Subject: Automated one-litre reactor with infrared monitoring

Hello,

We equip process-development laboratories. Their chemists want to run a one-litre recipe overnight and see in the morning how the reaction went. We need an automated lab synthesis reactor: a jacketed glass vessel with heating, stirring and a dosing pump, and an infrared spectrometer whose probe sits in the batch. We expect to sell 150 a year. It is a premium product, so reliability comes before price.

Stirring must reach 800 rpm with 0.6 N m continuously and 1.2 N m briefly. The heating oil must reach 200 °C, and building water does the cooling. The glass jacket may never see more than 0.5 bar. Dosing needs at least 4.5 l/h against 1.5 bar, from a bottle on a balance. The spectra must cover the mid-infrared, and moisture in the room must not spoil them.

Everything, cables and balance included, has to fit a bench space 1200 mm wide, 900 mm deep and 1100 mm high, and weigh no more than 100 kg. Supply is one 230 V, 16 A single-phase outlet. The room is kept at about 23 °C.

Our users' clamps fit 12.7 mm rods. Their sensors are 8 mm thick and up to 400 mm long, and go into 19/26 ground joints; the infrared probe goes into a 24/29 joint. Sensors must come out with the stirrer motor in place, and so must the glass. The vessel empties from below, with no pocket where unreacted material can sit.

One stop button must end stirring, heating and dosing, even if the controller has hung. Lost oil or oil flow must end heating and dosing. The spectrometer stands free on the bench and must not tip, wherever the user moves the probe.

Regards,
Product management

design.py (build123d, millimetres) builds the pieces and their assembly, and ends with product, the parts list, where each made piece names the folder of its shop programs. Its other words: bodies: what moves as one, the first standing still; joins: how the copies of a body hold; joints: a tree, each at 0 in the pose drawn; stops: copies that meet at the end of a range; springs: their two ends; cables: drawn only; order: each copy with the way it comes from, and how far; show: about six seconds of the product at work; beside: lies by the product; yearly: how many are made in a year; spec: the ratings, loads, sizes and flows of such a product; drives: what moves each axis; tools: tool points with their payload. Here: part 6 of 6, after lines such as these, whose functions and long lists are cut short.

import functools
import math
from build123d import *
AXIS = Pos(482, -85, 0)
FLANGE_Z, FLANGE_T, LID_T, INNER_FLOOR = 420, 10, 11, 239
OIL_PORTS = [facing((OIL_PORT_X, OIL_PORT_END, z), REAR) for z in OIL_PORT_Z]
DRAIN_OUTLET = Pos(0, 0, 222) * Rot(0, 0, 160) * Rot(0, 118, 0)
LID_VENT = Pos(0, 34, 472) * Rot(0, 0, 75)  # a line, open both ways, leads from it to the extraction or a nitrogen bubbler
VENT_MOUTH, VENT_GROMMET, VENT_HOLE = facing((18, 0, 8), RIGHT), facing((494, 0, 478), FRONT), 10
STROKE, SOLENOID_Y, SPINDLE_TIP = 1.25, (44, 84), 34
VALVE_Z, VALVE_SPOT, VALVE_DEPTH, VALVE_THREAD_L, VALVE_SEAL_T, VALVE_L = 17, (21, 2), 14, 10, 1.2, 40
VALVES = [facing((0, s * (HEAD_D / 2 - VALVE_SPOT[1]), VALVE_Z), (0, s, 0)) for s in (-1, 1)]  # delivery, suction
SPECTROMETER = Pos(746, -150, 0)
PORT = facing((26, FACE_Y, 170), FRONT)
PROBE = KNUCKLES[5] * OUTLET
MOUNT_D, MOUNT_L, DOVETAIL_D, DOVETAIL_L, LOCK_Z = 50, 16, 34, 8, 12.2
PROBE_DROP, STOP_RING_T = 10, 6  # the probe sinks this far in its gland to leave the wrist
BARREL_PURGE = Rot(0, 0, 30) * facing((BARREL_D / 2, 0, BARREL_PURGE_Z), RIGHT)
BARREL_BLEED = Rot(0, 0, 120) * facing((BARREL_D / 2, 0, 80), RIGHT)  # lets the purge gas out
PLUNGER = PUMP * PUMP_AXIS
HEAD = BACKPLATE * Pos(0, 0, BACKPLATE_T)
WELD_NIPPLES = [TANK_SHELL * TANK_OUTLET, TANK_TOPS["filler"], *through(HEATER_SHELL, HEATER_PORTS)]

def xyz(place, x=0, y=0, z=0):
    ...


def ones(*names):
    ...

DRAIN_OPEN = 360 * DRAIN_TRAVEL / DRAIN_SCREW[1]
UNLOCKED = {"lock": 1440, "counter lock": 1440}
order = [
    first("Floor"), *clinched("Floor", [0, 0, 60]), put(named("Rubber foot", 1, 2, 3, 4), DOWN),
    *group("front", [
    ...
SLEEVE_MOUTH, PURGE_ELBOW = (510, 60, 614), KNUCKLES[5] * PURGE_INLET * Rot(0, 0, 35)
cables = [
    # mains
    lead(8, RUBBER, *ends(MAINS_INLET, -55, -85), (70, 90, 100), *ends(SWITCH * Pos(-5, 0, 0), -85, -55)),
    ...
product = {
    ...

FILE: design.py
    "stops": [
        {"joint": "plunger", "at": 0, "between": ones("Armature", "Stroke spindle")},
        {"joint": "plunger", "at": STROKE, "between": ones("Armature", "Solenoid")},
        {"joint": "probe", "at": PROBE_DROP, "between": ones("Stop ring", "Gland nut")},
        {"joint": "drain", "at": 0, "between": ones("Drain knob", "Drain bonnet")},
        {"joint": "drain", "at": DRAIN_OPEN, "between": ones("Drain stem", "Drain bonnet")},
    ],
    "drives": [
        {"joint": "stirrer", "by": ones("Motor stator", "Motor rotor"), "rated": 0.6, "peak": 1.2, "speed": 4800},  # 800 rpm
        {"joint": "plunger", "by": ones("Solenoid", "Armature"), "rated": 120, "peak": 150, "speed": 15},  # 180 strokes a minute
    ],
    "tools": [{"on": "Probe mount-1", "at": xyz(PROBE, z=MOUNT_L), "payload_kg": 0.85}],
    "springs": [{"copy": "Return spring-1", "from": ["plunger", xyz(PLUNGER, z=SOLENOID_Y[0] - STROKE)], "to": ["frame", xyz(PLUNGER, z=SOLENOID_Y[0] + 14)]}],
    "beside": ones("Stop box", "Balance", "Bottle"),
    # Mains, 230 V 16 A: inlet with filter and fuses > main switch > terminal strip > power supply (0.6 A) and the contactor's three poles:
    #   one > inverter (2 A), one > pump relay > oil pump (0.7 A), each behind a fuse terminal; one > heater relay > heater (8.7 A) with its own cut-out.
    #   The earth core goes to the rear panel's stud, on to the earth bar, and from there to every sheet, and in their cables to heater, oil pump and motor.
    # 24 V 4.2 A: power supply > controller board > mixing valve (0.33 A), water valve (0.25 A) and both fans (0.08 and 0.21 A). The balance has a mains adapter of its own.
    # Stop button, by its rear socket: one contact feeds the contactor's coil (0.12 A), the feed relay's contact and the interlock chain, the other
    #   the inverter's safe torque off. A stop so cuts stirrer, oil pump, heater and dosing without the processor, which then waits for a new start.
    # Interlock chain: stop button > level switch > pump relay's input; and on > flow switch > heater relay's input and the feed relay's coil.
    #   No oil, no pump; no flow, no heat and no dosing. The processor holds the coil's other end, and lets go on a stop, a stalled stirrer or too hot a batch.
    # 5 V 0.5 A: the controller board's own converter > processor, lamp board, tachometer input, 3.3 V for both Pt100, and an isolated 5 V for the pH electrode.
    # Stirrer: inverter (1.6 A) > motor socket > black sleeve > motor (0.6 A), with the tachometer's screened pair. Pt100 and pH electrode have their own rear sockets.
    # Plunger: feed relay on the controller board (0.85 A in a stroke) > rear socket > pump board's MOSFET > solenoid. The pump board reads the rate potentiometer.
    # Spectrometer: power supply > rear socket > its supply socket > interferometer (1.7 A), which reads the detector and sends the spectra by its
    #   Ethernet socket to the computer; that runs the reactor by the RS-232 socket.
    "cables": cables,
    "order": order,
    "show": [
        {"move": {"stirrer": 360, "plunger": STROKE, "rate": -150}, "seconds": 0.5, "steady": True},
        {"move": {"stirrer": 720, "plunger": 0}, "seconds": 0.5, "steady": True},
        {"move": {"stirrer": 1080, "plunger": STROKE, **UNLOCKED}, "seconds": 0.5, "steady": True},
        {"move": {"stirrer": 1260, "plunger": 0, "probe": PROBE_DROP}, "seconds": 0.3},
        {"move": {"stirrer": 1620, "elbow": -45}, "seconds": 0.8},
        {"move": {"stirrer": 2340, "base": -20, "shoulder": -18, "lower roll": 35, "elbow": -70, "upper roll": 50, "wrist": 80}, "seconds": 1.2},
        {"move": {"stirrer": 3060, "base": 0, "shoulder": 0, "lower roll": 0, "elbow": -45, "upper roll": 0, "wrist": 0}, "seconds": 1.2},
        {"move": {"stirrer": 3420, "elbow": 0}, "seconds": 0.8},
        {"move": {"stirrer": 3600, "probe": 0}, "seconds": 0.3},
        {"move": {"lock": 0, "counter lock": 0, "drain": DRAIN_OPEN}, "seconds": 0.6},
    ],
    "spec": {
        "grams": 88000,
        "volts": 230,
        "watts": 2600,
        "loads": [{"on": "Pump shelf-1", "newtons": 100}, {"on": "Vessel bracket-1", "newtons": 60}, {"in": "Pump head-1", "bar": 1.5}, {"in": "Heater shell-1", "bar": 1.5}],
        "hot": {"Heater-1": 200},
        "flows": [
            {"of": "water", "bar": 1.5, "in": xyz(HEAD * VALVES[1], z=VALVE_L - 2), "out": xyz(HEAD * VALVES[0], z=VALVE_L - 2), "bore": 2.5},  # 0.49 ml a stroke, 5.3 l/h
            {"of": "water", "bar": 0, "in": xyz(AXIS, 0, 0, INNER_FLOOR + 3), "out": xyz(AXIS * DRAIN_OUTLET, z=46), "open": {"drain": DRAIN_OPEN}, "shut": {"drain": 0}, "bore": 3},
            {"of": "oil", "bar": 1, "in": xyz(WELD_NIPPLES[2], z=30), "out": xyz(WELD_NIPPLES[3], z=30), "bore": 8},
            {"of": "oil", "bar": 0.5, "in": xyz(AXIS * OIL_PORTS[1], z=8), "out": xyz(AXIS * OIL_PORTS[0], z=8), "bore": 4},  # round the jacket, whose gap is 5
            {"of": "air", "bar": 0, "in": xyz(AXIS, 0, 20, FLANGE_Z), "out": xyz(AXIS * LID_VENT * VENT_MOUTH, z=-2), "bore": 4},
            {"of": "air", "bar": 0, "in": xyz(PURGE_ELBOW, 20, 0, 7.5), "out": xyz(SPECTROMETER * PORT, z=-20), "bore": 2},  # nitrogen
            {"of": "air", "bar": 0, "in": xyz(PROBE * BARREL_PURGE, z=11), "out": xyz(PROBE * BARREL_BLEED, z=-1), "bore": 1},  # nitrogen
        ],
    },
}
